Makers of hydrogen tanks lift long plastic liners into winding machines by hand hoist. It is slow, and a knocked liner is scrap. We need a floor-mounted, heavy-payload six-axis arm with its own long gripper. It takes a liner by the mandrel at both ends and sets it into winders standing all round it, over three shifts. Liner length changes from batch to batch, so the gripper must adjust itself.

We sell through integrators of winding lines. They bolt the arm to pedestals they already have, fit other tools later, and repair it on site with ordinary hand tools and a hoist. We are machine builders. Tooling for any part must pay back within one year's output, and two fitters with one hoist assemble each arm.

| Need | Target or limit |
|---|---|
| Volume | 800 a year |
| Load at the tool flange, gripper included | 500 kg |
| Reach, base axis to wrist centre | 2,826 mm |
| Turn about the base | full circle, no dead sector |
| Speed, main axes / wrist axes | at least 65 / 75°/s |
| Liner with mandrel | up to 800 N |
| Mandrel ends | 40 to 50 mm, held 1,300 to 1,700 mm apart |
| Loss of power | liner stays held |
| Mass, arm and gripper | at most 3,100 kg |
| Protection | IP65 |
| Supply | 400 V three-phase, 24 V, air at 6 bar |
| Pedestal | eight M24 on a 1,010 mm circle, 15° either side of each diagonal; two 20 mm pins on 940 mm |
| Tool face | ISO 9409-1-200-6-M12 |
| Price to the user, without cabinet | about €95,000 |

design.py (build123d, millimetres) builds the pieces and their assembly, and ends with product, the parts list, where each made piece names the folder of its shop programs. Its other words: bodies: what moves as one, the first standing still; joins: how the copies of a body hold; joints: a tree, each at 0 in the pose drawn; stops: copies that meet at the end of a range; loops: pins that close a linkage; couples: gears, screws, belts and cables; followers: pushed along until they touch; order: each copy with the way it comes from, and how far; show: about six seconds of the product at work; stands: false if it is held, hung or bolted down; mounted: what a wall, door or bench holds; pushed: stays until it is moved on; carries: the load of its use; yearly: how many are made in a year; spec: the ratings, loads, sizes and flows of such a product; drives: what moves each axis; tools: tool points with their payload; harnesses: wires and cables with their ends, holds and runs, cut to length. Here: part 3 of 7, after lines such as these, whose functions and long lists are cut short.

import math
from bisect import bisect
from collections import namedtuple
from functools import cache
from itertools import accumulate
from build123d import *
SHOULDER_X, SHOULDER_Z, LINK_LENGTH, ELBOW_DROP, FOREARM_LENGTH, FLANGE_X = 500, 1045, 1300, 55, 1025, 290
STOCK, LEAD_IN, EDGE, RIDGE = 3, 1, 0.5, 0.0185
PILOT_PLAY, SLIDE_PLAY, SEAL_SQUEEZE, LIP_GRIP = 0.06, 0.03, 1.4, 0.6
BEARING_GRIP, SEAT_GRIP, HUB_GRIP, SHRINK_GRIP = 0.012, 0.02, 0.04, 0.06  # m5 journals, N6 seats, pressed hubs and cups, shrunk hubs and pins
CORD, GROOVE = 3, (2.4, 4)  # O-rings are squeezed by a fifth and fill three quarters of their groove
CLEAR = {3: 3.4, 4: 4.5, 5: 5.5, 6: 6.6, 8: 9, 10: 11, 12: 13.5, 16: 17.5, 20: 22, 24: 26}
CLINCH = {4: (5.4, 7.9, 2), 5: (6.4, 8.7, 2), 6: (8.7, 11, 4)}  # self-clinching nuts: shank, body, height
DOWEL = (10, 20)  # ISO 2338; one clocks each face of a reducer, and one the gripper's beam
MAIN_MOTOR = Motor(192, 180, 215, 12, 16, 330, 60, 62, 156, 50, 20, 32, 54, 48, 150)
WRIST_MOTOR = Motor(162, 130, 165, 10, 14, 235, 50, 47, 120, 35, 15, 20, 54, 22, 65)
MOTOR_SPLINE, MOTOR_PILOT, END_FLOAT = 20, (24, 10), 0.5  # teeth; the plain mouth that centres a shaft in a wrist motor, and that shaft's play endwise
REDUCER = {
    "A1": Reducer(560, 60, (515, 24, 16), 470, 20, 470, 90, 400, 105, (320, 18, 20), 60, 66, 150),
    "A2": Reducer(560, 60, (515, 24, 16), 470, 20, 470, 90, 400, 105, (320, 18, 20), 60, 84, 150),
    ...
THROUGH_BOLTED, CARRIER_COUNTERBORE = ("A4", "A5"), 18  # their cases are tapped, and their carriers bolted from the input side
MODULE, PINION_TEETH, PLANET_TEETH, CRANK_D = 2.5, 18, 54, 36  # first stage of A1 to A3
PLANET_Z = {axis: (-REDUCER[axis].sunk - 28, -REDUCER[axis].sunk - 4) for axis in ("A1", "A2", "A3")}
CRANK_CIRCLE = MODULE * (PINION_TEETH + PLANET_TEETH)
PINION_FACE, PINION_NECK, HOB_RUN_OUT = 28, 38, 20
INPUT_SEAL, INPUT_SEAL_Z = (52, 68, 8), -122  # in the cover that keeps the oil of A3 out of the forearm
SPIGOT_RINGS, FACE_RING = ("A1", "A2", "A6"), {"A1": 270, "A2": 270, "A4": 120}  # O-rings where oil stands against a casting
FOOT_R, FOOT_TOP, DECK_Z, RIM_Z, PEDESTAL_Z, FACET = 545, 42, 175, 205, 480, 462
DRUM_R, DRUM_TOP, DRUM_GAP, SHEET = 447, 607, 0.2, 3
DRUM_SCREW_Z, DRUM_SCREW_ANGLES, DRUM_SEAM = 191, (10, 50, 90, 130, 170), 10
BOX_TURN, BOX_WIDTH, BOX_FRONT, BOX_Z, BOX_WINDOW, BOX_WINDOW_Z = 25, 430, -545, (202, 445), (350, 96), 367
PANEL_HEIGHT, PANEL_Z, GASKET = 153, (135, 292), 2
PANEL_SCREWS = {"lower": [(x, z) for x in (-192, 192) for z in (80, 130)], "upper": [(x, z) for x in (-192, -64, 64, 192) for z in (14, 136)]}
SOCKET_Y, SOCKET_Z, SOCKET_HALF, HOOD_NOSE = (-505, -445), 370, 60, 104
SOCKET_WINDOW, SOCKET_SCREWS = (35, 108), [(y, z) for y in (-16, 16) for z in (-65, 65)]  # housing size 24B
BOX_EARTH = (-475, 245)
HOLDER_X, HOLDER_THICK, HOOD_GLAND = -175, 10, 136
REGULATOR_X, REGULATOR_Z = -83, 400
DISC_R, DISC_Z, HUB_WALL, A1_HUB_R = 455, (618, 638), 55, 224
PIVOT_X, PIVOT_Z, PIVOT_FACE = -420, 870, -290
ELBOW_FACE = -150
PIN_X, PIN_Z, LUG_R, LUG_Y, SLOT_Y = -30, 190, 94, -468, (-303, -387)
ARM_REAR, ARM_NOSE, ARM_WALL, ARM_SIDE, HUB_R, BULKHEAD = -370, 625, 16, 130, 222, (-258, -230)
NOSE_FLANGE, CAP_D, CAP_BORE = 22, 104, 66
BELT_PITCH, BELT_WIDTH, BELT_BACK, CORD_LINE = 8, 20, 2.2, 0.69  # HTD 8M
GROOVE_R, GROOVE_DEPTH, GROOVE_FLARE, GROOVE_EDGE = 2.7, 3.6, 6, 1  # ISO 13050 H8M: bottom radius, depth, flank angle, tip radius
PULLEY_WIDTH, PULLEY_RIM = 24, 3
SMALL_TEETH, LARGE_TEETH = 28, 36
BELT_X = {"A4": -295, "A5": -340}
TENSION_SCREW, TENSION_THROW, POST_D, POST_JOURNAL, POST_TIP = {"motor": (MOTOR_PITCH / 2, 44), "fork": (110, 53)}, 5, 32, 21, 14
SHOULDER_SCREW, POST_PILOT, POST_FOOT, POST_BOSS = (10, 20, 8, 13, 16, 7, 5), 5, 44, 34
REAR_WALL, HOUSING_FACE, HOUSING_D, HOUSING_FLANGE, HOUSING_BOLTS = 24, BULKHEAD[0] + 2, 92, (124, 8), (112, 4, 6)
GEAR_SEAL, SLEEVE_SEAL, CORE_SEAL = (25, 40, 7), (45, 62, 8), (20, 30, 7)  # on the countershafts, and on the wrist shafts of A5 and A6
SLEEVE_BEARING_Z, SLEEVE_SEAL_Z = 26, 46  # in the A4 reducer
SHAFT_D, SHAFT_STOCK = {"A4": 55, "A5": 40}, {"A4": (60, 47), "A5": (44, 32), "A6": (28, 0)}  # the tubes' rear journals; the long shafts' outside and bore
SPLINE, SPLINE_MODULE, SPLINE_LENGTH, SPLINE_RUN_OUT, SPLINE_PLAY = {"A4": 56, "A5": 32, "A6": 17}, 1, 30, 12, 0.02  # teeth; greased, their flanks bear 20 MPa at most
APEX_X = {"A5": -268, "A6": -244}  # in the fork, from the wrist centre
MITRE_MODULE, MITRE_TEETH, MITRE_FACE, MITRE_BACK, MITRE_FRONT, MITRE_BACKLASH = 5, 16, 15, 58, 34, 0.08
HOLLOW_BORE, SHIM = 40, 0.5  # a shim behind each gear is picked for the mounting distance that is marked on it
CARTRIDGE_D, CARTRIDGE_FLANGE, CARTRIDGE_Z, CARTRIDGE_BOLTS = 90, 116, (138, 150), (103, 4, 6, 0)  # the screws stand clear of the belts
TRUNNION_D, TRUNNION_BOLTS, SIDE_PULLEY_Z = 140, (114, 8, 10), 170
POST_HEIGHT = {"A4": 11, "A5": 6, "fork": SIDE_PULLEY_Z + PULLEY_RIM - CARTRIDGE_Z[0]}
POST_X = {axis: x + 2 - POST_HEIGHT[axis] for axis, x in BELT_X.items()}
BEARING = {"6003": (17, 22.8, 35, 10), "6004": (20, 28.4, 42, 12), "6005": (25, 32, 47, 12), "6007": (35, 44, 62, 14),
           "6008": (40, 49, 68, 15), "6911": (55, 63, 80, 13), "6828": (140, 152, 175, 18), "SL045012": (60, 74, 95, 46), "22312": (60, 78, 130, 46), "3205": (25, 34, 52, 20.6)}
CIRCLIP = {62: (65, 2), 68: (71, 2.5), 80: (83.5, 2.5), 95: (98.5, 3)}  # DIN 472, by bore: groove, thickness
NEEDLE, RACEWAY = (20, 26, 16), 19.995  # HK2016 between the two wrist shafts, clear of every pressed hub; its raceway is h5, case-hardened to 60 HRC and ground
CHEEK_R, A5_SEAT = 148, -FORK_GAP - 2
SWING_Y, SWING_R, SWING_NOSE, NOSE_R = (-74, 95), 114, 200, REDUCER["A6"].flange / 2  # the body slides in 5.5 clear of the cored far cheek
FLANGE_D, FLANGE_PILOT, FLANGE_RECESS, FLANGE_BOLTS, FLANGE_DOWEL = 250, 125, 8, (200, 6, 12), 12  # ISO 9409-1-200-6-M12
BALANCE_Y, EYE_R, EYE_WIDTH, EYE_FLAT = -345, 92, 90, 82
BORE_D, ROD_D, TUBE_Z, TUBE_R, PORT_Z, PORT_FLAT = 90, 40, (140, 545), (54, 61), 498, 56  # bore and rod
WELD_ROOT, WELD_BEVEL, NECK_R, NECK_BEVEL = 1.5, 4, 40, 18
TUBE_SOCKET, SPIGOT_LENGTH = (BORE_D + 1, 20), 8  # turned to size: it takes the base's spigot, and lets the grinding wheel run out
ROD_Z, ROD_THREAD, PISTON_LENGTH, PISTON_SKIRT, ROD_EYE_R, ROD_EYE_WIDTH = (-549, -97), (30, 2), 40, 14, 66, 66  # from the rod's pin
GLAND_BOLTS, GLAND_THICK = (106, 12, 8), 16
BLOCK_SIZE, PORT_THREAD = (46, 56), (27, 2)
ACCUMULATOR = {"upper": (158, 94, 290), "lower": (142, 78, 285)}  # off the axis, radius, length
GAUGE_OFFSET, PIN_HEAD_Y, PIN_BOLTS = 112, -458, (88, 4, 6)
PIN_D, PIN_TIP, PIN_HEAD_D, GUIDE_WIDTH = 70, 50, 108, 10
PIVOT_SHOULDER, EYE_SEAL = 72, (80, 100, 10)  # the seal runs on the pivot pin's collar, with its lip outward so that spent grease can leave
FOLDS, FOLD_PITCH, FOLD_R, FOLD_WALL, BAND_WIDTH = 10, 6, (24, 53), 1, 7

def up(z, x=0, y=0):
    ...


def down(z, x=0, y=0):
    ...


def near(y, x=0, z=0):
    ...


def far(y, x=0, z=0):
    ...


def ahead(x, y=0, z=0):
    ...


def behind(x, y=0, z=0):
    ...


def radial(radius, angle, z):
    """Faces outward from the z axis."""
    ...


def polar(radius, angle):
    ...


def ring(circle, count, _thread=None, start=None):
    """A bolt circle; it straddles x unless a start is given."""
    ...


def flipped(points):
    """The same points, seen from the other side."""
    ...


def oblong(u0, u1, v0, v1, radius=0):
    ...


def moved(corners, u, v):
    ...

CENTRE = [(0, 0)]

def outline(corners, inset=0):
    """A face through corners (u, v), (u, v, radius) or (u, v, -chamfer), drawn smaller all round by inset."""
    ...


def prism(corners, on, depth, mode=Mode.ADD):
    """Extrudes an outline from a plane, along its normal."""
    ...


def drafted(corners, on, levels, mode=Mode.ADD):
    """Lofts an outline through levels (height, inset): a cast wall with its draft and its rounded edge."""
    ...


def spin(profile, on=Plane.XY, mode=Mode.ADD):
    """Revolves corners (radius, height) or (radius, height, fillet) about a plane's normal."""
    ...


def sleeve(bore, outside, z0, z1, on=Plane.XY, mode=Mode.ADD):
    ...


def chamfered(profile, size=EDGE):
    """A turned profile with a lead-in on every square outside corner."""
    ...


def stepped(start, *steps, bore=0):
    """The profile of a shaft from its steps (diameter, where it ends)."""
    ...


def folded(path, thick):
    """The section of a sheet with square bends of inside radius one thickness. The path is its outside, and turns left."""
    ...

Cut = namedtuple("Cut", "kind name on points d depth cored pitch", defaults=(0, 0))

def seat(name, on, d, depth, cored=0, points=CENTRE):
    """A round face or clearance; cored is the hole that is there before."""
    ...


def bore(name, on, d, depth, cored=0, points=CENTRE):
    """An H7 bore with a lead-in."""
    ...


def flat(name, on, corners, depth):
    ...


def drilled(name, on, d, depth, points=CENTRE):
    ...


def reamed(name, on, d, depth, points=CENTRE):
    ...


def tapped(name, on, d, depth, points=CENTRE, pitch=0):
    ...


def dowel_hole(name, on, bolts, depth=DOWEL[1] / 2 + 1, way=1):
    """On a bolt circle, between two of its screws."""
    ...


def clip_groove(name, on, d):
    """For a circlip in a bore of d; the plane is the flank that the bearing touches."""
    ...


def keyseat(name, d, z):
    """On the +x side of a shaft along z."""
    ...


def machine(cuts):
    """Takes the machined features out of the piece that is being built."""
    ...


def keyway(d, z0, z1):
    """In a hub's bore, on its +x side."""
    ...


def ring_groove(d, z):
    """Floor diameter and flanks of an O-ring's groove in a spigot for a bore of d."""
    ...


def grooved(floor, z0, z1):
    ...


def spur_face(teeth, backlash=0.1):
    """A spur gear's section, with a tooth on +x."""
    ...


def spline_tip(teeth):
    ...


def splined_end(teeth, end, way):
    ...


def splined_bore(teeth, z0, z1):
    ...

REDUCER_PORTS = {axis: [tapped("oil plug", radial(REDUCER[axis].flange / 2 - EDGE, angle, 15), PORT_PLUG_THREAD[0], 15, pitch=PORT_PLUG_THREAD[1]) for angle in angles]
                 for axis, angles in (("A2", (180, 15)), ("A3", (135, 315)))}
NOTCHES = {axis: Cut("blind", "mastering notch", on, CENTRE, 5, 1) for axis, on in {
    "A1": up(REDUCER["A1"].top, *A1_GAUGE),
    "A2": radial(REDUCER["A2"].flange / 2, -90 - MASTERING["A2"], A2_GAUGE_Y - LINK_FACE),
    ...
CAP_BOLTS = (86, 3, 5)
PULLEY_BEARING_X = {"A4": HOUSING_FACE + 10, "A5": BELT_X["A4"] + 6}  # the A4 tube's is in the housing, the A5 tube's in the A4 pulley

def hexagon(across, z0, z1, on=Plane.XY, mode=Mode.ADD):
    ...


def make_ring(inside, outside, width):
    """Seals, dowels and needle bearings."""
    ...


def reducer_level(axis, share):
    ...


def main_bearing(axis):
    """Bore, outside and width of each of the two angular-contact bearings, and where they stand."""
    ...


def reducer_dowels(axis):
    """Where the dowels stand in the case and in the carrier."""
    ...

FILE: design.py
@cache
def make_reducer_case(axis):
    gear = REDUCER[axis]
    _, outside, width, levels = main_bearing(axis)
    with BuildPart() as case:
        spin(chamfered(stepped(-gear.sunk, (gear.spigot - PILOT_PLAY, 0), (gear.flange, gear.thick), (gear.body - PILOT_PLAY, gear.top), bore=gear.carrier + 2), LEAD_IN))
        for z in levels:
            sleeve(0, outside, z, z + width, mode=Mode.SUBTRACT)
        sleeve(0, outside, gear.top - 7, gear.top, mode=Mode.SUBTRACT)
        if axis in ("A1", "A2", "A3"):  # an oil baffle behind the planet wheels
            spin([(150, -gear.sunk - 2.5), (gear.carrier / 2 + 14, -gear.sunk - 2.5), (gear.carrier / 2 + 14, -gear.sunk), (gear.carrier / 2 + 3, -gear.sunk),
                  (gear.carrier / 2 + 3, -gear.sunk - 1), (150, -gear.sunk - 1)])
        if axis == "A3":  # the input cover
            seal, wall, floor = INPUT_SEAL[1] / 2, gear.carrier / 2 + 10, PLANET_Z[axis][0] - 4
            spin([(wall, -gear.sunk - 2), (wall, floor), (seal - 4, floor), (seal - 4, INPUT_SEAL_Z + INPUT_SEAL[2]), (seal, INPUT_SEAL_Z + INPUT_SEAL[2]), (seal, INPUT_SEAL_Z),
                  (seal + 4, INPUT_SEAL_Z), (seal + 4, floor - 4, 4), (wall + 4, floor - 4, 3), (wall + 4, -gear.sunk - 2)])
        for cut in REDUCER_PORTS.get(axis, []):
            machine([seat("oil plug face", cut.on, 19, 1), cut, drilled("oil way", cut.on, 10, (gear.flange - gear.carrier) / 2)])
        if axis == "A2":  # both ports also reach the planet wheels' room in the link arm
            machine([drilled("oil way", down(-gear.sunk, *tuple(cut.on.offset(-57).origin)[:2]), 8, gear.sunk + cut.on.origin.Z) for cut in REDUCER_PORTS[axis]])
        if axis in SPIGOT_RINGS:
            grooved(*ring_groove(gear.spigot, -gear.sunk / 2))
        thread = gear.case_bolts[2]
        machine([drilled("flange holes", up(gear.thick), thread if axis in THROUGH_BOLTED else CLEAR[thread], gear.thick, ring(*gear.case_bolts)),
                 drilled("dowel hole", reducer_dowels(axis)[0], DOWEL[0], DOWEL[1] / 2), *[NOTCHES[axis]] * (axis != "A6")])
    return case.part


@cache
def make_reducer_carrier(axis):
    gear = REDUCER[axis]
    inside, outside, width, levels = main_bearing(axis)
    thread, low, high = gear.out_bolts[2], reducer_level(axis, 0.25), reducer_level(axis, 0.66)
    with BuildPart() as carrier:
        spin(chamfered(stepped(-gear.sunk, (gear.carrier - PILOT_PLAY, gear.height), bore=gear.bore + 0.06), LEAD_IN))
        for z in levels:
            sleeve(inside - 0.06, outside, z - 0.03, z + width + 0.03, mode=Mode.SUBTRACT)
        sleeve(0, outside, low, high, mode=Mode.SUBTRACT)
        with BuildSketch(up(low)):  # posts through the discs
            with Locations(*ring(*gear.out_bolts)):
                Circle(thread / 2 + 4)
        extrude(amount=high - low)
        machine([drilled("dowel hole", reducer_dowels(axis)[1], DOWEL[0], DOWEL[1] / 2)])
        if axis in THROUGH_BOLTED:
            machine([drilled("bolt holes", up(gear.height), CLEAR[thread], gear.height + gear.sunk, ring(*gear.out_bolts)),
                     drilled("counterbores", down(-gear.sunk), 19, CARRIER_COUNTERBORE, ring(*gear.out_bolts))])
        else:
            machine([drilled("tapped holes", up(gear.height), thread, 1.8 * thread, ring(*gear.out_bolts))])
        if axis in ("A1", "A2", "A3"):
            machine([drilled("crank bearings", down(-gear.sunk), CRANK_D + 0.06, gear.sunk + gear.top - 4.95, ring(CRANK_CIRCLE, 3, start=0))])
        if axis == "A3":  # closed toward the link arm's cup
            sleeve(0, gear.bore + 10, gear.height - 10, gear.height)
        if axis == "A4":  # takes the bearing, circlip and seal of the A5 wrist shaft
            spin(stepped(SLEEVE_BEARING_Z - 5, (54, SLEEVE_BEARING_Z), (BEARING["6007"][2] - SEAT_GRIP, gear.height), bore=gear.bore + 10))
            machine([clip_groove("circlip groove", up(SLEEVE_BEARING_Z + BEARING["6007"][3]), BEARING["6007"][2])])
        if axis in FACE_RING:
            outer = FACE_RING[axis] + 2 * CORD
            sleeve(outer - 2 * GROOVE[1], outer, gear.height - GROOVE[0], gear.height, mode=Mode.SUBTRACT)
    return carrier.part


@cache
def make_reducer_disc(axis):
    """One of the two cycloid discs."""
    gear = REDUCER[axis]
    with BuildPart() as disc:
        with BuildSketch():
            Circle(gear.carrier / 2 + 0.5)
            Circle(gear.bore / 2 + 3.5, mode=Mode.SUBTRACT)
            with Locations(*ring(*gear.out_bolts)):
                Circle(gear.out_bolts[2] / 2 + 6, mode=Mode.SUBTRACT)
            if axis in ("A1", "A2", "A3"):
                with PolarLocations(CRANK_CIRCLE / 2, 3):
                    Circle(CRANK_D / 2 + 3.5, mode=Mode.SUBTRACT)
        extrude(amount=disc_levels(axis)[1] - disc_levels(axis)[0] - 2)
    return disc.part


def disc_levels(axis):
    low, high = reducer_level(axis, 0.25), reducer_level(axis, 0.66)
    return low, (low + high) / 2 + 1


def make_reducer_bearing(axis):
    return make_ring(*main_bearing(axis)[:3])


def make_reducer_seal(axis):
    return make_ring(REDUCER[axis].carrier, main_bearing(axis)[1], 7)


def eccentrics(axis, d):
    sleeve(d, d + 6, reducer_level(axis, 0.25) + 0.05, reducer_level(axis, 0.66) - 0.05)


@cache
def make_reducer_crank(axis):
    low, high = PLANET_Z[axis]
    with BuildPart() as crank:
        extrude(up(low) * Rot(0, 0, 180 / PLANET_TEETH) * spur_face(PLANET_TEETH), high - low, (0, 0, 1))
        sleeve(0, CRANK_D, high, REDUCER[axis].top - 5)
        eccentrics(axis, CRANK_D)
    return crank.part


A5_STUB = -A5_SEAT - SIDE_PULLEY_Z


def make_reducer_input(axis):
    gear = REDUCER[axis]
    with BuildPart() as shaft:
        if axis == "A5":  # a stub for the pulley
            spin(stepped(A5_STUB - 27, (20 + HUB_GRIP, A5_STUB), (gear.bore, gear.top)))
            machine([keyseat("keyseat", 20, A5_STUB - 13.5)])
        else:  # a splined bore
            mouth, deep = spline_tip(SPLINE[axis]) + 1, SPLINE_LENGTH + SPLINE_RUN_OUT - gear.sunk
            sleeve(SPLINE_MODULE * SPLINE[axis], gear.bore, -gear.sunk, gear.top - 22)
            splined_bore(SPLINE[axis], -gear.sunk, deep)
            sleeve(0, mouth, deep, gear.top, mode=Mode.SUBTRACT)
            spin([(0, 0), (mouth / 2, 0), (mouth / 2 - 2, 2), (0, 2)], up(-gear.sunk), Mode.SUBTRACT)
        eccentrics(axis, gear.bore)
    return shaft.part


# ---------------------------------------------------------------- Pinions, pulleys, belts, shafts and mitre gears
PINION_REACH = {"short": REDUCER["A1"].height + HUB_WALL - PLANET_Z["A1"][0] + 2, "long": ARM_SIDE - ELBOW_FACE + PLANET_Z["A3"][1] + 2}
PINION_KEY_Z, PINION_SHANK = 6, MAIN_MOTOR.bore - SLIDE_PLAY
PINION_CUTS = [keyseat("keyseat", MAIN_MOTOR.bore, PINION_KEY_Z)]
LONG_RUN_OUT = (PINION_NECK, PINION_FACE - PINION_REACH["long"], PINION_FACE + HOB_RUN_OUT - PINION_REACH["long"])


def pinion_profile(size):
    """The long one is thicker than its teeth, which pass through the seal that runs on it."""
    reach, tips, shank = PINION_REACH[size], MODULE * (PINION_TEETH + 2), (PINION_SHANK, MAIN_MOTOR.deep - MAIN_MOTOR.stub - 2)
    if size == "short":
        return chamfered(stepped(-reach, (tips, PINION_FACE - reach), (PINION_NECK, -MAIN_MOTOR.stub), shank))
    return chamfered([*stepped(-reach, (tips, LONG_RUN_OUT[2] + 1))[:-1], *stepped(LONG_RUN_OUT[2] + 4, (INPUT_SEAL[0], -MAIN_MOTOR.stub), shank)[1:]])


@cache
def make_pinion(size):
    with BuildPart() as pinion:
        spin(pinion_profile(size))
        if size == "long":
            grooved(*LONG_RUN_OUT)
        with BuildSketch(up(-PINION_REACH[size])):
            Circle(MODULE * PINION_TEETH)
            add(spur_face(PINION_TEETH), mode=Mode.SUBTRACT)
        extrude(amount=PINION_FACE, mode=Mode.SUBTRACT)
        machine(PINION_CUTS)
    return pinion.part


def tip_radius(teeth):
    return round(teeth * BELT_PITCH / (2 * math.pi) - CORD_LINE, 2)


def pulley_level(axis, x):
    """The height in a large pulley of a place along the forearm."""
    return BELT_X[axis] + PULLEY_WIDTH - x


PULLEY_CLIP_Z = pulley_level("A4", PULLEY_BEARING_X["A5"])
PULLEY_CLIP_GROOVE = (CIRCLIP[68][0], PULLEY_CLIP_Z, PULLEY_CLIP_Z + CIRCLIP[68][1] + 0.15)


def pulley_profile(teeth, hole):
    """The flange lies under z = 0. The large ones are shrunk on their tubes, with a hub that holds the tube's bearing against its shoulder; the A4 pulley also houses that of the A5 tube."""
    steps = [(round(2 * tip_radius(teeth)) + 6, 0), (2 * tip_radius(teeth), PULLEY_WIDTH)]
    if hole == SHAFT_D["A4"]:
        end, floor = pulley_level("A4", PULLEY_BEARING_X["A4"]), PULLEY_CLIP_Z - BEARING["6008"][3]
        inside = stepped(end, (hole - SHRINK_GRIP, floor - 2), (62, floor), (BEARING["6008"][2] - SEAT_GRIP, PULLEY_WIDTH))
        return chamfered(stepped(end, (62, end + 2), (72, -PULLEY_RIM), *steps)[1:-1] + inside[-2:0:-1])
    if hole == SHAFT_D["A5"]:
        return chamfered(stepped(pulley_level("A5", PULLEY_BEARING_X["A5"]), (48, -PULLEY_RIM), *steps, bore=hole - SHRINK_GRIP))
    return chamfered(stepped(-PULLEY_RIM, *steps, bore=hole))


def groove_side(teeth, inset=0):
    """One side of the groove at +x, or a cutter's path so far inside it: the bottom's centre, both ends of the flank, the tip's centre, and where the tip runs into the rim."""
    rim, lean = tip_radius(teeth), Vector(*polar(1, GROOVE_FLARE))
    bottom, out = Vector(rim - GROOVE_DEPTH + GROOVE_R, 0), Vector(*polar(1, 90 + GROOVE_FLARE))
    start = bottom + out * (GROOVE_R + GROOVE_EDGE)
    tip = start + lean * (math.sqrt(start.dot(lean) ** 2 + (rim + 0.03 - GROOVE_EDGE) ** 2 - start.dot(start)) - start.dot(lean))
    return bottom, bottom + out * (GROOVE_R - inset), tip - out * (GROOVE_EDGE + inset), tip, tip + tip.normalized() * (GROOVE_EDGE + inset)


def puller_holes(hole):
    """The A4 pulley comes out with its tube; the others are drawn off."""
    return [tapped("puller holes", up(PULLEY_WIDTH), 8, PULLEY_WIDTH + PULLEY_RIM + 3, ring(hole + 26, 2))] * (hole != SHAFT_D["A4"])


@cache
def make_pulley(teeth, hole):
    bottom, foot, head, tip, land = groove_side(teeth)
    crown, clear = tip + ((head + land) / 2 - tip).normalized() * GROOVE_EDGE, land + Vector(1, 0)
    with BuildLine() as groove:
        ThreePointArc((foot.X, -foot.Y), (bottom.X - GROOVE_R, 0), foot)
        for way in (-1, 1):
            Line(*((p.X, way * p.Y) for p in (foot, head)))
            ThreePointArc(*((p.X, way * p.Y) for p in (head, crown, land)))
        Polyline(land, clear, (clear.X, -clear.Y), (land.X, -land.Y))
    with BuildPart() as pulley:
        spin(pulley_profile(teeth, hole))
        extrude([Rot(0, 0, k * 360 / teeth) * Face(groove.wire()) for k in range(teeth)], PULLEY_WIDTH, (0, 0, 1), mode=Mode.SUBTRACT)
        if hole == SHAFT_D["A4"]:
            sleeve(0, *PULLEY_CLIP_GROOVE, mode=Mode.SUBTRACT)
        keyway(hole, -40, PULLEY_WIDTH)
        machine(puller_holes(hole))
    return pulley.part


@cache
def make_belt(span, teeth, where):
    """Runs from a pulley of so many teeth at the origin to a small one on +x, and back under its tension roller."""
    along, across = TENSION_SCREW[where]
    wheels = [(Vector(0, 0), tip_radius(teeth) + 0.02), (Vector(span, 0), tip_radius(SMALL_TEETH) + 0.02), (Vector(along + TENSION_THROW, across), -BEARING["3205"][2] / 2 - BELT_BACK - 0.02)]
    pairs = list(zip(wheels, wheels[1:] + wheels[:1]))
    leave = [math.degrees(math.atan2((b - a).Y, (b - a).X) - math.acos((ra - rb) / (b - a).length)) for (a, ra), (b, rb) in pairs]
    with BuildPart() as belt:
        with BuildSketch(up((PULLEY_WIDTH - BELT_WIDTH) / 2)):
            for grow, mode in ((BELT_BACK, Mode.ADD), (0, Mode.SUBTRACT)):
                with BuildLine():
                    for k, ((a, ra), (b, rb)) in enumerate(pairs):
                        wrap = (leave[k] - leave[k - 1]) % math.copysign(360, ra)
                        arc = ThreePointArc(*(a + polar(ra + grow, leave[k - 1] + share * wrap) for share in (0, 0.5, 1)))
                        Line(arc @ 1, b + polar(rb + grow, leave[k]))
                make_face(mode=mode)
        extrude(amount=BELT_WIDTH)
    return belt.part


def post_profile(which):
    top, foot = POST_HEIGHT[which] + POST_JOURNAL, [(POST_FOOT, POST_HEIGHT[which] - 2)] * (which in POST_X)
    return chamfered(stepped(0, *foot, (POST_D, POST_HEIGHT[which]), (BEARING["3205"][0] + BEARING_GRIP, top), *[(24, top + POST_TIP)] * (which == "A5")))


def post_cuts(which):
    """A pin in a cross hole turns the post; its screw then clamps it, from the top in the fork. In the forearm the pin goes in by an inspection cap, and the key between the motors."""
    top, off_centre = POST_HEIGHT[which] + POST_JOURNAL, [(-TENSION_THROW, 0)]
    screw = ([seat("counterbore", up(top - 6), 11, 6, points=off_centre), drilled("screw hole", up(top), CLEAR[6], top, off_centre)] if which == "fork"
             else [reamed("pilot", down(0), SHOULDER_SCREW[0], POST_PILOT, off_centre), tapped("clamping screw", down(0), SHOULDER_SCREW[2], POST_PILOT + SHOULDER_SCREW[3] + 3, off_centre)])
    radius, height = {"A4": (POST_FOOT / 2, 4.5), "A5": (12, top + POST_TIP / 2), "fork": (POST_D / 2, 4)}[which]
    return [*screw, *(Cut("blind", "pin hole", radial(radius, angle, height), CENTRE, 4, 6) for angle in range(30, 360, 60))]


@cache
def make_tension_post(which):
    with BuildPart() as post:
        spin(post_profile(which))
        machine(post_cuts(which))
    return post.part


# Shafts: their z is the forearm's x. Each wrist motor plugs onto its shaft by a greased spline, and comes off by hand after its four screws.
# The two tubes go into the forearm as one pack, with their pulleys and bearings. The wrist is a closed unit that plugs onto the three by splines
MOTOR_SHOULDER, SOCKET_DEPTH = ARM_REAR + WRIST_MOTOR.stub + END_FLOAT, SPLINE_LENGTH + SPLINE_RUN_OUT
MOTOR_END, MOTOR_JOURNAL = MOTOR_SHOULDER - MOTOR_PILOT[1] - SOCKET_DEPTH, MOTOR_PILOT[0] - SLIDE_PLAY
MOTOR_STEPS = [(spline_tip(MOTOR_SPLINE), MOTOR_END + SOCKET_DEPTH), (MOTOR_JOURNAL, MOTOR_SHOULDER)]
MITRE_KEY = (MITRE_FRONT + MITRE_BACK) / 2
APEX = {axis: FOREARM_LENGTH + x for axis, x in APEX_X.items()}
JACKSHAFT_KEY = {axis: x + 11 for axis, x in BELT_X.items()}
SPLINE_X = {"A4": ARM_NOSE - 70, "A5": ARM_NOSE - 22, "A6": ARM_NOSE - 70}  # where each spline begins
SHAFT_ENDS = {axis: (rear, SPLINE_X[axis] + SPLINE_LENGTH) for axis, rear in (("A4", PULLEY_BEARING_X["A4"] - 26), ("A5", BELT_X["A5"]), ("A6", MOTOR_END))}
SHAFT_SHOULDER = {"A4": PULLEY_BEARING_X["A4"] + BEARING["6911"][3], "A5": PULLEY_BEARING_X["A5"] + BEARING["6008"][3]}
SHAFT_KEY = {axis: SHAFT_ENDS[axis][0] + (13 if axis == "A4" else 20) for axis in SHAFT_D}
SHAFT_JOURNAL = {**{axis: d + BEARING_GRIP for axis, d in SHAFT_D.items()}, "A6": MOTOR_JOURNAL}
WAIST = (52, -25, 25)  # where the A4 tube passes the A3 pinion


def jackshaft_profile(axis):
    return chamfered(stepped(MOTOR_END, *MOTOR_STEPS, (28, BELT_X[axis] - PULLEY_RIM), (20 + HUB_GRIP, BULKHEAD[0] + 3), (BEARING["6003"][0] + BEARING_GRIP, BULKHEAD[0] + 13)))


def jackshaft_cuts(axis):
    return [keyseat("keyseat", 20, JACKSHAFT_KEY[axis])]


def make_jackshaft(axis):
    with BuildPart() as shaft:
        spin(jackshaft_profile(axis))
        splined_end(MOTOR_SPLINE, MOTOR_END, 1)
        machine(jackshaft_cuts(axis))
    return shaft.part

def drive_shaft_cuts(axis):
    return [keyseat("keyseat", SHAFT_D[axis], SHAFT_KEY[axis])]


def drive_shaft_profile(axis):
    (rear, front), (outside, hole) = SHAFT_ENDS[axis], SHAFT_STOCK[axis]
    nose = [(outside, front - SOCKET_DEPTH), (spline_tip(SPLINE[axis]), front)] if axis == "A4" else [(outside, front)]
    profile = stepped(rear, *(MOTOR_STEPS if axis == "A6" else [(SHAFT_JOURNAL[axis], SHAFT_SHOULDER[axis])]), *nose, bore=hole)
    return chamfered(profile if hole else profile[:-1] + stepped(front, (SPLINE_MODULE * SPLINE[axis], front - SOCKET_DEPTH))[1:], LEAD_IN)


def make_drive_shaft(axis):
    front = SHAFT_ENDS[axis][1]
    with BuildPart() as shaft:
        spin(drive_shaft_profile(axis))
        if axis == "A4":
            grooved(*WAIST)
            splined_end(SPLINE[axis], front, -1)
        else:
            splined_bore(SPLINE[axis], SPLINE_X[axis] - 4, front)
        if axis == "A6":
            splined_end(MOTOR_SPLINE, MOTOR_END, 1)
        else:
            machine(drive_shaft_cuts(axis))
    return shaft.part


HOUSING_CLIP_GROOVE = (CIRCLIP[80][0], SHAFT_SHOULDER["A4"], SHAFT_SHOULDER["A4"] + CIRCLIP[80][1] + 0.15)
HOUSING_ENDS = (HOUSING_FACE - HOUSING_FLANGE[1], SHAFT_SHOULDER["A4"] + 7)
SHAFT_HOUSING = chamfered(stepped(HOUSING_ENDS[0], (HOUSING_FLANGE[0], HOUSING_FACE), (HOUSING_D - PILOT_PLAY, HOUSING_ENDS[1]))[1:-1]
                          + stepped(HOUSING_ENDS[0], (75, PULLEY_BEARING_X["A4"]), (BEARING["6911"][2] - SEAT_GRIP, HOUSING_ENDS[1]))[-2:0:-1])
SHAFT_HOUSING_CUTS = [drilled("screw holes", down(HOUSING_ENDS[0]), CLEAR[6], HOUSING_FLANGE[1] + 1, ring(*HOUSING_BOLTS))]


def make_shaft_housing():
    with BuildPart() as housing:
        spin(SHAFT_HOUSING)
        sleeve(0, *HOUSING_CLIP_GROOVE, mode=Mode.SUBTRACT)
        machine(SHAFT_HOUSING_CUTS)
    return housing.part


# The collar of the A5 wrist shaft leads its gear's thrust into the 6007, and carries the seal's lip outside and the needle bearing inside
COLLAR_X = (ARM_NOSE + SLEEVE_BEARING_Z + BEARING["6007"][3], APEX["A5"] - MITRE_BACK)
NEEDLE_X, CORE_SEAL_X = COLLAR_X[0] + 9, APEX["A5"] - MITRE_FRONT - CORE_SEAL[2] - 1
WRIST_SHAFT_KEY = {"A5": (HOLLOW_BORE, APEX["A5"] - MITRE_KEY), "A6": (20, APEX["A6"] + MITRE_KEY)}


def wrist_shaft_profile(axis):
    rear, toe = SPLINE_X[axis], APEX[axis] + (MITRE_FRONT if axis == "A6" else -MITRE_FRONT)
    spline = (spline_tip(SPLINE[axis]), rear + SOCKET_DEPTH)
    if axis == "A6":  # its nose keeps the long shaft in its motor
        back = APEX[axis] + MITRE_BACK
        return chamfered(stepped(rear - SPLINE_RUN_OUT + END_FLOAT, (12, rear), spline, (RACEWAY, toe - 8), (26, toe), (20 + HUB_GRIP, back), (20 + BEARING_GRIP, back + BEARING["6004"][3])))
    outside = stepped(rear, spline, (BEARING["6007"][0] + BEARING_GRIP, COLLAR_X[0]), (42, COLLAR_X[0] + 3), (SLEEVE_SEAL[0], COLLAR_X[1]), (HOLLOW_BORE + HUB_GRIP, toe))
    return chamfered(outside[1:-1] + stepped(rear, (22, NEEDLE_X), (NEEDLE[1] - SEAT_GRIP, CORE_SEAL_X), (CORE_SEAL[1], toe))[-2:0:-1])


def wrist_shaft_cuts(axis):
    return [keyseat("keyseat", *WRIST_SHAFT_KEY[axis])]


def make_wrist_shaft(axis):
    with BuildPart() as shaft:
        spin(wrist_shaft_profile(axis))
        splined_end(SPLINE[axis], SPLINE_X[axis], 1)
        machine(wrist_shaft_cuts(axis))
    return shaft.part


MITRE_CONE = MITRE_MODULE * MITRE_TEETH / math.sqrt(2)
MITRE_TOE = 1 - MITRE_FACE / MITRE_CONE


def mitre_point(height):
    """On the heel at +x, so far above the pitch cone. The cone's apex is the origin."""
    return Vector((MITRE_CONE + height) / math.sqrt(2), 0, (MITRE_CONE - height) / math.sqrt(2))


def mitre_flank(way):
    """Points of one flank of the gap at +x, from the root up: a spherical involute of 20 degrees."""
    base = math.asin(math.sin(math.pi / 4) * math.cos(math.radians(20)))
    root, tip = (math.pi / 4 + math.atan(h * MITRE_MODULE / MITRE_CONE) for h in (-1.2, 1.3))

    def roll(cone):
        return math.acos(math.cos(cone) / math.cos(base)) / math.sin(base) - math.acos(math.tan(base) / math.tan(cone)) if cone > base else 0

    half = (math.pi + MITRE_BACKLASH / MITRE_MODULE) / (2 * MITRE_TEETH) - roll(math.pi / 4)
    return [Vector(*polar(math.sin(cone), way * math.degrees(half + roll(cone))), math.cos(cone)) * MITRE_CONE for cone in (root, *(base + (tip - base) * (k / 5) ** 2 for k in range(6)))]


def mitre_profile(hole):
    tip, heel, back = mitre_point(MITRE_MODULE), mitre_point(-2 * MITRE_MODULE), MITRE_BACK - SHIM
    toe, hub = tip * MITRE_TOE, hole / 2 + 4.5
    return chamfered([(hole / 2, MITRE_FRONT), (toe.X + toe.Z - MITRE_FRONT, MITRE_FRONT), (toe.X, toe.Z), (tip.X, tip.Z), (heel.X, heel.Z), (26, heel.Z),
                      (26, back - 2), (hub, back - 2), (hub, back), (hole / 2, back)])


@cache
def make_mitre_gear(hole):
    """Ground Zerol teeth, whose thrust always points away from the mesh."""
    def gap_section(size):
        left, right = ([p * size for p in mitre_flank(way)] for way in (-1, 1))
        return Wire([Edge.make_line(right[0], left[0]), Edge.make_line(*left[:2]), Edge.make_spline(left[1:]), Edge.make_line(left[-1], right[-1]),
                     Edge.make_spline(right[:0:-1]), Edge.make_line(right[1], right[0])])

    gap = Solid.make_loft([gap_section(MITRE_TOE - 0.015), gap_section(1.04)], ruled=True)
    with BuildPart() as gear:
        spin(mitre_profile(hole))
        add([Rot(0, 0, k * 360 / MITRE_TEETH) * gap for k in range(MITRE_TEETH)], mode=Mode.SUBTRACT)
        keyway(hole, MITRE_FRONT, MITRE_BACK)
    return gear.part


A6_INPUT_END = SWING_NOSE - REDUCER["A6"].sunk + SOCKET_DEPTH - 4
COUNTERSHAFT_END = {"pressed": [(30, SIDE_PULLEY_Z), (20 + HUB_GRIP, SIDE_PULLEY_Z + 27)],  # in a pulley
                    "splined": [(30, A6_INPUT_END - SOCKET_DEPTH), (spline_tip(SPLINE["A6"]), A6_INPUT_END)]}  # in the A6 reducer
COUNTERSHAFT_KEYS = (MITRE_KEY, SIDE_PULLEY_Z + 14)
COUNTERSHAFT_CUTS = [keyseat("keyseat", 20, z) for z in COUNTERSHAFT_KEYS]
CARTRIDGE_BEARINGS = (MITRE_BACK, CARTRIDGE_Z[1] - BEARING["6005"][3])
CARTRIDGE_RING_Z, GEAR_SEAL_Z = 85, 72


def countershaft_profile(end):
    return chamfered(stepped(MITRE_FRONT, (20 + HUB_GRIP, MITRE_BACK), (BEARING["6005"][0] + BEARING_GRIP, CARTRIDGE_Z[1]), *COUNTERSHAFT_END[end]))


@cache
def make_countershaft(end):
    with BuildPart() as shaft:
        spin(countershaft_profile(end))
        if end == "splined":
            splined_end(SPLINE["A6"], A6_INPUT_END, -1)
        machine(COUNTERSHAFT_CUTS[:1 if end == "splined" else 2])
    return shaft.part


def bearing_housing(*steps):
    """A profile with a seat for a 6005 bearing in each end; the shaft's collar and its gear hold the two against their shoulders."""
    _, _, outside, width = BEARING["6005"]
    inside = stepped(MITRE_BACK, (outside - SEAT_GRIP, MITRE_BACK + width), (GEAR_SEAL[1], CARTRIDGE_BEARINGS[1]), (outside - SEAT_GRIP, CARTRIDGE_Z[1]))
    return chamfered(stepped(MITRE_BACK, *steps)[1:-1] + inside[-2:0:-1])


CARTRIDGE = bearing_housing((CARTRIDGE_D - PILOT_PLAY, CARTRIDGE_Z[0]), (CARTRIDGE_FLANGE, CARTRIDGE_Z[1]))
CARTRIDGE_CUTS = [drilled("screw holes", up(CARTRIDGE_Z[1]), CLEAR[6], 13, ring(*CARTRIDGE_BOLTS))]
TRUNNION = bearing_housing((CARTRIDGE_D - PILOT_PLAY, SWING_Y[1]), (TRUNNION_D + BEARING_GRIP, CARTRIDGE_Z[0]), (TRUNNION_D + 8, CARTRIDGE_Z[1]))
TRUNNION_CUTS = [drilled("screw holes", up(CARTRIDGE_Z[1]), CLEAR[10], CARTRIDGE_Z[1] - SWING_Y[1] + 1, ring(*TRUNNION_BOLTS))]


@cache
def make_cartridge():
    with BuildPart() as cartridge:
        spin(CARTRIDGE)
        grooved(*ring_groove(CARTRIDGE_D, CARTRIDGE_RING_Z))
        machine(CARTRIDGE_CUTS)
    return cartridge.part


def make_trunnion():
    with BuildPart() as trunnion:
        spin(TRUNNION)
        grooved(*ring_groove(CARTRIDGE_D, CARTRIDGE_RING_Z))
        machine(TRUNNION_CUTS)
    return trunnion.part


# The tool flange and the adapter: z is the A6 axis, from the flange's face
A6_FACE = SWING_NOSE + REDUCER["A6"].height - FLANGE_X
TOOL_FLANGE = chamfered([(0, A6_FACE), (REDUCER["A6"].carrier / 2, A6_FACE), (REDUCER["A6"].carrier / 2, A6_FACE - 5), (FLANGE_D / 2, A6_FACE - 5), (FLANGE_D / 2, 0),
                         (FLANGE_PILOT / 2, 0), (FLANGE_PILOT / 2, -FLANGE_RECESS), (0, -FLANGE_RECESS)], LEAD_IN)
DOWEL_AT = [(FLANGE_BOLTS[0] / 2, 0)]
TOOL_FLANGE_CUTS = [drilled("carrier screw holes", up(A6_FACE + 10), CLEAR[10], 11, ring(*REDUCER["A6"].out_bolts)),
                    seat("counterbores", up(A6_FACE + 10), 17.5, -A6_FACE - 10, cored=CLEAR[10], points=ring(*REDUCER["A6"].out_bolts)),
                    tapped("tool screws", up(0), 12, 40, ring(*FLANGE_BOLTS)), reamed("dowel hole", up(0), FLANGE_DOWEL, 14, DOWEL_AT),
                    dowel_hole("carrier", up(0), REDUCER["A6"].out_bolts, 1 - A6_FACE), NOTCHES["A6"]]


def make_tool_flange():
    with BuildPart() as flange:
        spin(TOOL_FLANGE)
        machine(TOOL_FLANGE_CUTS)
    return flange.part


INSPECTION_CAP = chamfered([(0, -8), (CAP_BORE / 2 - 0.05, -8), (CAP_BORE / 2 - 0.05, 0), (CAP_D / 2, 0), (CAP_D / 2, 7), (34, 7), (30, 14), (0, 14)], LEAD_IN)
INSPECTION_CAP_CUTS = [drilled("screw holes", up(7), CLEAR[5], 8, ring(*CAP_BOLTS))]


@cache
def make_inspection_cap():
    with BuildPart() as cap:
        spin(INSPECTION_CAP)
        machine(INSPECTION_CAP_CUTS)
    return cap.part


# ---------------------------------------------------------------- Counterbalance
EYE_BEARING = BEARING["SL045012"]
EYE_SEAT, EYE_OPENING, EYE_HALF = EYE_BEARING[2] - SEAT_GRIP, 43, EYE_BEARING[3] / 2
SOCKET_R, SOCKET_END = TUBE_SOCKET[0] / 2, TUBE_Z[0] + TUBE_SOCKET[1]
CYLINDER_TUBE = [(SOCKET_R, TUBE_Z[0]), (SOCKET_R + WELD_ROOT, TUBE_Z[0]), (TUBE_R[0], TUBE_Z[0] + WELD_BEVEL), (TUBE_R[0], 240), (TUBE_R[1], 249), (TUBE_R[1], TUBE_Z[1] - LEAD_IN),
                 (TUBE_R[1] - LEAD_IN, TUBE_Z[1]), (BORE_D / 2 + LEAD_IN, TUBE_Z[1]), (BORE_D / 2, TUBE_Z[1] - LEAD_IN), (BORE_D / 2, SOCKET_END + EDGE), (SOCKET_R, SOCKET_END)]
BREATHER = far(TUBE_R[0], 0, SOCKET_END - 3)
CYLINDER_TUBE_CUTS = [*(cut for face, way in ((far, 1), (near, -1)) for cut in (flat("port flat", face(way * PORT_FLAT, 0, PORT_Z), oblong(-36, 36, -34, 34, 10), TUBE_R[1] - PORT_FLAT),
                                                                                 drilled("oil port", face(way * PORT_FLAT, 0, PORT_Z), 12, 18))),
                      tapped("breather", BREATHER, 6, 13), tapped("gland screws", up(TUBE_Z[1]), 8, 22, ring(*GLAND_BOLTS))]


def make_cylinder_tube():
    with BuildPart() as tube:
        spin(CYLINDER_TUBE)
        machine(CYLINDER_TUBE_CUTS)
    return tube.part


CYLINDER_BASE = chamfered([(0, EYE_FLAT), (NECK_R - NECK_BEVEL, EYE_FLAT), (NECK_R, EYE_FLAT + NECK_BEVEL), (NECK_R, 110), (TUBE_R[0], 126), (TUBE_R[0], TUBE_Z[0] - WELD_BEVEL),
                           (SOCKET_R + WELD_ROOT, TUBE_Z[0]), *stepped(TUBE_Z[0], (TUBE_SOCKET[0] - 0.1, TUBE_Z[0] + SPIGOT_LENGTH))[1:]], LEAD_IN)


def make_cylinder_base():
    with BuildPart() as base:
        spin(CYLINDER_BASE)
    return base.part


# The eyes: z along their pin toward the viewer, x along the cylinder
# The rear one has a spherical roller bearing, which follows the overhung pin as it tilts. Grease enters by the groove in its outer ring and leaves through both rows
PIVOT_BEARING = BEARING["22312"]
PIVOT_SEAT, PIVOT_ABUTMENT, EYE_LAND = PIVOT_BEARING[2] - HUB_GRIP, 118, EYE_SEAL[0] + 1  # the land round the pin's collar keeps the cylinder from rolling
EYE_CAP_BOLTS, EYE_NIPPLE_ANGLE = (150, 4, 6), 50
EYE_NIPPLE = radial(EYE_R - 1, EYE_NIPPLE_ANGLE, 0)
CYLINDER_EYE = chamfered([(EYE_R - 6, -EYE_WIDTH / 2), (EYE_R, 6 - EYE_WIDTH / 2), (EYE_R, EYE_WIDTH / 2 - 6), (EYE_R - 6, EYE_WIDTH / 2),
                          *stepped(-EYE_WIDTH / 2, (EYE_SEAL[1], EYE_SEAL[2] - EYE_WIDTH / 2), (EYE_LAND, -EYE_HALF - 4), (PIVOT_ABUTMENT, -EYE_HALF), (PIVOT_SEAT, EYE_WIDTH / 2))[-2:0:-1]], LEAD_IN)
CYLINDER_EYE_CUTS = [tapped("cap screws", up(EYE_WIDTH / 2), 6, 13, ring(*EYE_CAP_BOLTS)), flat("weld face", ahead(EYE_FLAT), oblong(-56, 56, -48, 48), EYE_R - EYE_FLAT),
                     seat("grease nipple face", EYE_NIPPLE, 18, 2), tapped("grease nipple", EYE_NIPPLE, 6, 8), drilled("grease way", EYE_NIPPLE, 4, 28)]


def make_cylinder_eye():
    with BuildPart() as eye:
        spin(CYLINDER_EYE)
        machine(CYLINDER_EYE_CUTS)
    return eye.part


EYE_CAP_REACH = (EYE_WIDTH - EYE_BEARING[3]) / 2 - 0.1  # its spigot keeps the bearing in
EYE_CAP_BOSS = 13
EYE_CAP = chamfered([(0, 0), (PIVOT_ABUTMENT / 2, 0), (PIVOT_ABUTMENT / 2, -EYE_CAP_REACH), (PIVOT_BEARING[2] / 2 - 0.1, -EYE_CAP_REACH), (PIVOT_BEARING[2] / 2 - 0.1, 0),
                     (EYE_R - 6, 0), (EYE_R - 6, 6), (EYE_R - 10, 10), (42, 10), (39, EYE_CAP_BOSS), (0, EYE_CAP_BOSS)])
EYE_CAP_CUTS = [drilled("screw holes", up(10), CLEAR[6], 11, ring(*EYE_CAP_BOLTS)), seat("counterbores", up(4), 11, 6, cored=CLEAR[6], points=ring(*EYE_CAP_BOLTS)),
                tapped("grease relief", up(EYE_CAP_BOSS), 6, EYE_CAP_BOSS + 2)]


def make_eye_cap():
    with BuildPart() as cap:
        spin(EYE_CAP)
        machine(EYE_CAP_CUTS)
    return cap.part


@cache
def make_nipple():
    """A grease nipple, a grease relief valve or a sintered breather, M6."""
    with BuildPart() as nipple:
        spin(stepped(-6, (6, 0), (8, 15), bore=2))
        hexagon(11, 0, 6)
        sleeve(0, 2, 0, 6, mode=Mode.SUBTRACT)
    return nipple.part


ROD_EYE_TAP = 40
ROD_EYE_OUTLINE = [(ROD_Z[1], -30), (-40, -ROD_EYE_R, 60), (ROD_EYE_R, -ROD_EYE_R, ROD_EYE_R), (ROD_EYE_R, ROD_EYE_R, ROD_EYE_R), (-40, ROD_EYE_R, 60), (ROD_Z[1], 30)]
ROD_EYE_FLANK = Vector(*ROD_EYE_OUTLINE[1][:2]) - Vector(*ROD_EYE_OUTLINE[0])
ROD_EYE_NIPPLE = Plane(Vector(*ROD_EYE_OUTLINE[0]) + ROD_EYE_FLANK * 0.6, (0, 0, 1), (ROD_EYE_FLANK.Y, -ROD_EYE_FLANK.X, 0)).offset(2.5)  # feeds the groove in the outer ring
ROD_EYE_CUTS = [bore("bearing seat", up(-EYE_BEARING[3] / 2), EYE_SEAT, (ROD_EYE_WIDTH + EYE_BEARING[3]) / 2, cored=84), clip_groove("circlip groove", up(EYE_BEARING[3] / 2), EYE_BEARING[2]),
                flat("rod face", behind(ROD_Z[1]), oblong(-36, 36, -34, 34), STOCK), tapped("rod thread", behind(ROD_Z[1]), ROD_THREAD[0], ROD_EYE_TAP, pitch=ROD_THREAD[1]),
                tapped("grease nipple", ROD_EYE_NIPPLE, 6, 8), drilled("grease way", ROD_EYE_NIPPLE, 4, 44)]


@cache
def rod_eye_outside():
    half = ROD_EYE_WIDTH / 2
    with BuildPart() as casting:
        drafted(ROD_EYE_OUTLINE, Plane.XY, [(-half, -1.5), (0, -2.5), (half, -1.5)])
        spin([(0, -half), (EYE_OPENING + 1, -half), (EYE_OPENING, 0), (EYE_OPENING + 1, half), (0, half)], mode=Mode.SUBTRACT)
    return casting.part


def make_rod_eye():
    with BuildPart() as eye:
        add(rod_eye_outside())
        machine(ROD_EYE_CUTS)
    return eye.part


ROD_THREADS = [(ROD_Z[0] - PISTON_LENGTH + 2, ROD_Z[0] - 5), (ROD_Z[1] + 5, ROD_Z[1] + ROD_EYE_TAP - 4)]
PISTON_ROD = chamfered(stepped(ROD_THREADS[0][0], (ROD_THREAD[0], ROD_Z[0]), (ROD_D, ROD_Z[1]), (ROD_THREAD[0], ROD_THREADS[1][1])), 1.5)
ROD_RELIEFS = [(27, ROD_THREADS[0][1], ROD_Z[0]), (27, ROD_Z[1], ROD_THREADS[1][0])]


def make_piston_rod():
    with BuildPart() as rod:
        spin(PISTON_ROD)
        for d, z0, z1 in ROD_RELIEFS:
            sleeve(d, ROD_D, z0, z1, mode=Mode.SUBTRACT)
    return rod.part


# The piston's skirt fits the rod's full diameter, and an O-ring in it keeps the oil from the thread
PISTON_Z = (ROD_Z[0] - PISTON_LENGTH, ROD_Z[0] + PISTON_SKIRT)
PISTON = chamfered(stepped(PISTON_Z[0], (BORE_D - 0.3, PISTON_Z[1]))[1:-1] + stepped(PISTON_Z[0], (ROD_THREAD[0], ROD_Z[0]), (ROD_D + PILOT_PLAY, PISTON_Z[1]))[-2:0:-1], LEAD_IN)
PISTON_GROOVE, PISTON_GUIDE = (BORE_D - 11, ROD_Z[0] - 8, ROD_Z[0] - 2), (BORE_D - 5, ROD_Z[0] - 16 - GUIDE_WIDTH, ROD_Z[0] - 16)
SKIRT_GROOVE = (ROD_D + 2 * GROOVE[0], *ring_groove(ROD_D, ROD_Z[0] + PISTON_SKIRT / 2)[1:])
PISTON_CUTS = [drilled("spanner holes", down(ROD_Z[0] - PISTON_LENGTH), 6, 8, ring(56, 2))]


def make_piston():
    with BuildPart() as piston:
        spin(PISTON)
        grooved(*PISTON_GROOVE)
        grooved(*PISTON_GUIDE)
        sleeve(0, *SKIRT_GROOVE, mode=Mode.SUBTRACT)
        machine(PISTON_CUTS)
    return piston.part


GLAND_FACE = TUBE_Z[1] + GLAND_THICK
GLAND = chamfered(stepped(PORT_Z + 12, (BORE_D - PILOT_PLAY, TUBE_Z[1]), (2 * TUBE_R[1], GLAND_FACE), (60, GLAND_FACE + 14), bore=ROD_D + 0.3), LEAD_IN)
GLAND_GROOVE, ROD_GUIDE, ROD_SEAL_GROOVE, WIPER_GROOVE = ring_groove(BORE_D, 526), (ROD_D + 5, 532, 532 + GUIDE_WIDTH), (48, 548, 554), (48, 567, 571)
GLAND_CUTS = [drilled("screw holes", up(GLAND_FACE), CLEAR[8], GLAND_THICK + 1, ring(*GLAND_BOLTS))]


def make_gland():
    with BuildPart() as gland:
        spin(GLAND)
        grooved(*GLAND_GROOVE)
        for groove in (ROD_GUIDE, ROD_SEAL_GROOVE, WIPER_GROOVE):
            sleeve(0, *groove, mode=Mode.SUBTRACT)
        machine(GLAND_CUTS)
    return gland.part


FOLDS_Z = GLAND_FACE + 15
CUFF_BANDS = {"Gland band": (68, GLAND_FACE + 3), "Rod band": (2 * FOLD_R[0] + 2, FOLDS_Z + FOLDS * FOLD_PITCH + 0.5)}  # the cuff's diameter, and where the band begins


def make_cuff_band(name):
    d, z = CUFF_BANDS[name]
    with BuildPart() as band:
        sleeve(d - LIP_GRIP, d + 1, z, z + BAND_WIDTH)
        prism(oblong(-4, 4, d / 2, d / 2 + 4, 1), up(z), BAND_WIDTH)
    return band.part


def make_bellows():
    """Two bands clamp its cuffs to gland and rod."""
    folds = [point for k in range(FOLDS) for point in ((FOLD_R[1] - k, FOLDS_Z + FOLD_PITCH * (k + 0.5)), (FOLD_R[0], FOLDS_Z + FOLD_PITCH * (k + 1)))]
    tip = folds[-1][1]
    outer = [p for k, (r, z) in enumerate(folds[:-1]) for p in ([(r + 1, z)] if k % 2 else [(r, z - FOLD_WALL), (r, z + FOLD_WALL)])]
    inner = [p for k, (r, z) in enumerate(folds[:-1]) for p in ([(r - 1, z - FOLD_WALL), (r - 1, z + FOLD_WALL)] if k % 2 else [(r - 2, z)])]
    with BuildPart() as bellows:
        spin([(29.1, GLAND_FACE + 1), (34, GLAND_FACE + 1), (34, FOLDS_Z - 1), *outer, (FOLD_R[0] + 1, tip), (FOLD_R[0] + 1, tip + 8), (ROD_D / 2 - 0.3, tip + 8), (ROD_D / 2 - 0.3, tip - 1),
              *inner[::-1], (29.1, FOLDS_Z)])
    return bellows.part


def port_block_cuts(which):
    """The block stands on z = 0, on the tube's flat; its +y face looks to the cylinder's rear."""
    height = ACCUMULATOR[which][0] - PORT_FLAT
    sides = [face(way * BLOCK_SIZE[0] / 2, 0, GAUGE_OFFSET - PORT_FLAT) for face, way in ((ahead, 1), (behind, -1))]
    return [drilled("oil way", down(0), 12, height), tapped("accumulator port", far(BLOCK_SIZE[1] / 2, 0, height), PORT_THREAD[0], 21, pitch=PORT_THREAD[1]),
            *(tapped("side port", on, 12, 16, pitch=1.5) for on in (sides if which == "lower" else sides[1:]))]


def port_block_height(which):
    return ACCUMULATOR[which][0] - PORT_FLAT + 28


def make_port_block(which):
    with BuildPart() as block:
        Box(*BLOCK_SIZE, port_block_height(which), align=(Align.CENTER, Align.CENTER, Align.MIN))
        machine(port_block_cuts(which))
    return block.part


def make_accumulator(which):
    _, radius, length = ACCUMULATOR[which]
    with BuildPart() as accumulator:
        spin([(0, -16), (PORT_THREAD[0] / 2, -16), (PORT_THREAD[0] / 2, 0), (20, 0), (20, 30, 6), (radius, 48, radius - 8), (radius, length - 14, radius - 8), (16, length, 3), (16, length + 14, 3), (0, length + 14)])
        hexagon(41, 0, 16)
        spin([(radius - 1, -6), (radius + 1.2, -2), (radius + 1.2, 2), (radius - 1, 6)], up((length + 34) / 2))  # the weld between its halves
        spin([(0, -16), (6, -16), (6, 38), (radius - 7, 54, radius - 14), (radius - 7, length - 20, radius - 14), (0, length - 6)], mode=Mode.SUBTRACT)
    return accumulator.part


def make_pressure_gauge():
    with BuildPart() as gauge:
        spin([(0, -12), (6, -12), (6, 0), (8, 0), (8, 12), (32, 12, 3), (32, 40, 2), (29, 40), (29, 38), (0, 38)])
        hexagon(17, 0, 10)
    return gauge.part


def make_filling_valve():
    with BuildPart() as valve:
        spin(chamfered(stepped(-12, (12, 0), (16, 30))))
        hexagon(19, 0, 9)
    return valve.part


def make_burst_disc():
    with BuildPart() as plug:
        spin(chamfered(stepped(-12, (12, 0), (16, 16))))
        hexagon(19, 0, 12)
    return plug.part


# The pins: z along them toward the viewer, from the middle of their bearing
PIVOT_PIN = chamfered(stepped(BALANCE_Y - PIVOT_FACE - 92, (PIN_D + SHRINK_GRIP, BALANCE_Y - PIVOT_FACE), (EYE_SEAL[0], -EYE_HALF - 4), (PIVOT_SHOULDER, -EYE_HALF),
                              (PIVOT_BEARING[0] + BEARING_GRIP, EYE_HALF - 0.5)), LEAD_IN)
PIVOT_PIN_CUTS = [tapped("retaining screw", up(EYE_HALF - 0.5), 12, 26)]
PIVOT_WASHER = chamfered(stepped(0, (PIVOT_SHOULDER, 8), bore=CLEAR[12]))
PIN_SPACER = chamfered(stepped(BALANCE_Y - SLOT_Y[0] + 0.2, (PIN_D, -EYE_HALF), bore=EYE_BEARING[0] + 0.2))  # faced to suit the cast cheek
PIN_HEAD = BALANCE_Y - PIN_HEAD_Y
ROD_PIN = chamfered([*stepped(BALANCE_Y - SLOT_Y[0] - 38, (PIN_TIP - SLIDE_PLAY, BALANCE_Y - SLOT_Y[0] + 2), (EYE_BEARING[0] + BEARING_GRIP, EYE_HALF), (PIN_D - SLIDE_PLAY, PIN_HEAD),
                              (PIN_HEAD_D, PIN_HEAD + 12))[:-1], (26, PIN_HEAD + 12), (24, PIN_HEAD + 16), (0, PIN_HEAD + 16)], LEAD_IN)
ROD_PIN_CUTS = [drilled("screw holes", up(PIN_HEAD + 12), CLEAR[6], 13, ring(*PIN_BOLTS)), seat("counterbores", up(PIN_HEAD + 6), 11, 6, cored=CLEAR[6], points=ring(*PIN_BOLTS)),
                tapped("extractor thread", up(PIN_HEAD + 16), 12, 20)]


def make_pivot_pin():
    with BuildPart() as pin:
        spin(PIVOT_PIN)
        machine(PIVOT_PIN_CUTS)
    return pin.part


def make_pivot_washer():
    with BuildPart() as washer:
        spin(PIVOT_WASHER)
    return washer.part


def make_pin_spacer():
    with BuildPart() as spacer:
        spin(PIN_SPACER)
    return spacer.part


def make_rod_pin():
    with BuildPart() as pin:
        spin(ROD_PIN)
        machine(ROD_PIN_CUTS)
    return pin.part


# ---------------------------------------------------------------- Drum and connector box
DRUM_ENTRY = (92, 268, 104)  # angle from the seam, height, diameter
TRANSIT, TRANSIT_D = radial(DRUM_R + SHEET / 2, *DRUM_ENTRY[:2]).rotated((0, 0, 52)), 48  # the cables cross the drum on a slant
HOSE_ENTRY = (35, 582, 20)


def drum_holes(side):
    return [(angle, DRUM_SCREW_Z, 7) for angle in DRUM_SCREW_ANGLES] + [DRUM_ENTRY, HOSE_ENTRY] * (side == "near")


@cache
def make_drum_cover(side):
    with BuildPart() as cover:
        with BuildSketch(Plane.XZ.rotated((0, 0, DRUM_GAP))):
            with Locations((DRUM_R, DECK_Z + 1)):
                Rectangle(SHEET, DRUM_TOP - DECK_Z - 1, align=Align.MIN)
        revolve(axis=Axis.Z, revolution_arc=180 - 2 * DRUM_GAP)
        machine([drilled("hole", radial(DRUM_R + SHEET, angle, z), d, 12) for angle, z, d in drum_holes(side)])
    return cover.part


def make_drum_seal():
    angle, z, d = DRUM_ENTRY
    with BuildPart() as groove:
        sleeve(d + 2 * SEAL_SQUEEZE, d + 20, -20, 20, radial(DRUM_R, angle, z))
        sleeve(2 * DRUM_R, 2 * (DRUM_R + SHEET), 0, DRUM_TOP, mode=Mode.INTERSECT)
    with BuildPart() as seal:
        sleeve(0, d + 10, -20, 20, radial(DRUM_R, angle, z))
        sleeve(0, TRANSIT_D, -60, 60, TRANSIT, Mode.SUBTRACT)
        sleeve(2 * DRUM_R - 3, 2 * (DRUM_R + SHEET) + 3, 0, DRUM_TOP, mode=Mode.INTERSECT)
        add(groove.part, mode=Mode.SUBTRACT)
    return seal.part


def nut_holes(name, on, d, points):
    """For self-clinching nuts of thread d, which stand on this side of the sheet."""
    return drilled(f"holes for the {name} nuts", on, CLINCH[d][0], 6, points)


BOX_HALF = BOX_WIDTH / 2
BOX_BACK = -math.ceil(math.sqrt((DRUM_R + SHEET) ** 2 - (BOX_HALF - SHEET) ** 2))
BOX_PATH = [(-BOX_HALF, BOX_BACK), (-BOX_HALF, BOX_FRONT), (BOX_HALF, BOX_FRONT), (BOX_HALF, BOX_BACK)]
BOX_SCREWS = {which: moved(points, 0, z) for (which, points), z in zip(PANEL_SCREWS.items(), PANEL_Z)}
BOX_HOLES = [nut_holes("panel", far(BOX_FRONT + SHEET), 6, flipped(BOX_SCREWS["lower"] + BOX_SCREWS["upper"])), nut_holes("earth", behind(BOX_HALF - SHEET, *BOX_EARTH), 6, CENTRE),
             nut_holes("socket", behind(BOX_HALF - SHEET), 4, [p for y in SOCKET_Y for p in moved(SOCKET_SCREWS, -y, SOCKET_Z)])]


def make_connector_box():
    with BuildPart() as box:
        prism(folded(BOX_PATH, SHEET), up(BOX_Z[0]), BOX_Z[1] - BOX_Z[0])
        with BuildSketch(near(BOX_FRONT, 0, BOX_WINDOW_Z)):
            RectangleRounded(*BOX_WINDOW, 12)
        extrude(amount=-SHEET, mode=Mode.SUBTRACT)
        with BuildSketch(*(ahead(BOX_HALF, y, SOCKET_Z) for y in SOCKET_Y)):
            RectangleRounded(*SOCKET_WINDOW, 3)
        extrude(amount=-SHEET, mode=Mode.SUBTRACT)
        machine(BOX_HOLES)
    return box.part


@cache
def make_box_lid():
    """Closes the connector box above and below, against the drum."""
    with BuildPart() as lid:
        with BuildSketch():
            add(outline([(SHEET - BOX_HALF, BOX_BACK - 4), (SHEET - BOX_HALF, BOX_FRONT + SHEET, 4), (BOX_HALF - SHEET, BOX_FRONT + SHEET, 4), (BOX_HALF - SHEET, BOX_BACK - 4)], 0.1))
            Circle(DRUM_R + SHEET + 0.1, mode=Mode.SUBTRACT)
        extrude(amount=SHEET)
    return lid.part


HOLDER_SCREWS = [(HOLDER_X + 30, z) for z in (330, 365)]
REGULATOR_SCREWS = [(REGULATOR_X + x, REGULATOR_Z) for x in (-14, 14)]
PANEL_HOLES = {"lower": [], "upper": [nut_holes(name, down(0, 0, -PANEL_Z[1]), d, flipped(points)) for name, d, points in (("holder", 6, HOLDER_SCREWS), ("regulator", 5, REGULATOR_SCREWS))]}


def make_box_panel(which):
    with BuildPart() as panel:
        prism(oblong(-BOX_HALF, BOX_HALF, 0, PANEL_HEIGHT, 5), Plane.XY, SHEET)
        machine([drilled("screw holes", up(SHEET), 7, SHEET, PANEL_SCREWS[which]), *PANEL_HOLES[which]])
    return panel.part


GASKET_OUTLINE, GASKET_HOLE = oblong(2 * SHEET - BOX_HALF, BOX_HALF - 2 * SHEET, 0, PANEL_HEIGHT, 5), 7
GASKET_WINDOW = moved(oblong(0, BOX_WINDOW[0], 0, BOX_WINDOW[1], 12), -BOX_WINDOW[0] / 2, BOX_WINDOW_Z - PANEL_Z[1] - BOX_WINDOW[1] / 2)


def make_panel_gasket():
    with BuildPart() as gasket:
        with BuildSketch():
            add(outline(GASKET_OUTLINE))
            add(outline(GASKET_WINDOW), mode=Mode.SUBTRACT)
            with Locations(*PANEL_SCREWS["upper"]):
                Circle(GASKET_HOLE / 2, mode=Mode.SUBTRACT)
        extrude(amount=GASKET)
    return gasket.part


def make_hose_holder():
    with BuildPart() as holder:
        prism(moved([(-52, 280, 6), (50, 280, 6), (50, 552, 10), (14, 552, 10), (14, 447, 8), (-52, 447, 6)], HOLDER_X, 0), Plane.XY, HOLDER_THICK)
        machine([drilled("screw holes", up(HOLDER_THICK), 7.5, HOLDER_THICK, HOLDER_SCREWS),
                 drilled("holes for the panel's screws", up(HOLDER_THICK), 14, HOLDER_THICK, BOX_SCREWS["upper"][:2]),
                 drilled("tie holes", up(HOLDER_THICK), 8, HOLDER_THICK, [(HOLDER_X + 32, 525 + z) for z in (-9, 9)])])
    return holder.part
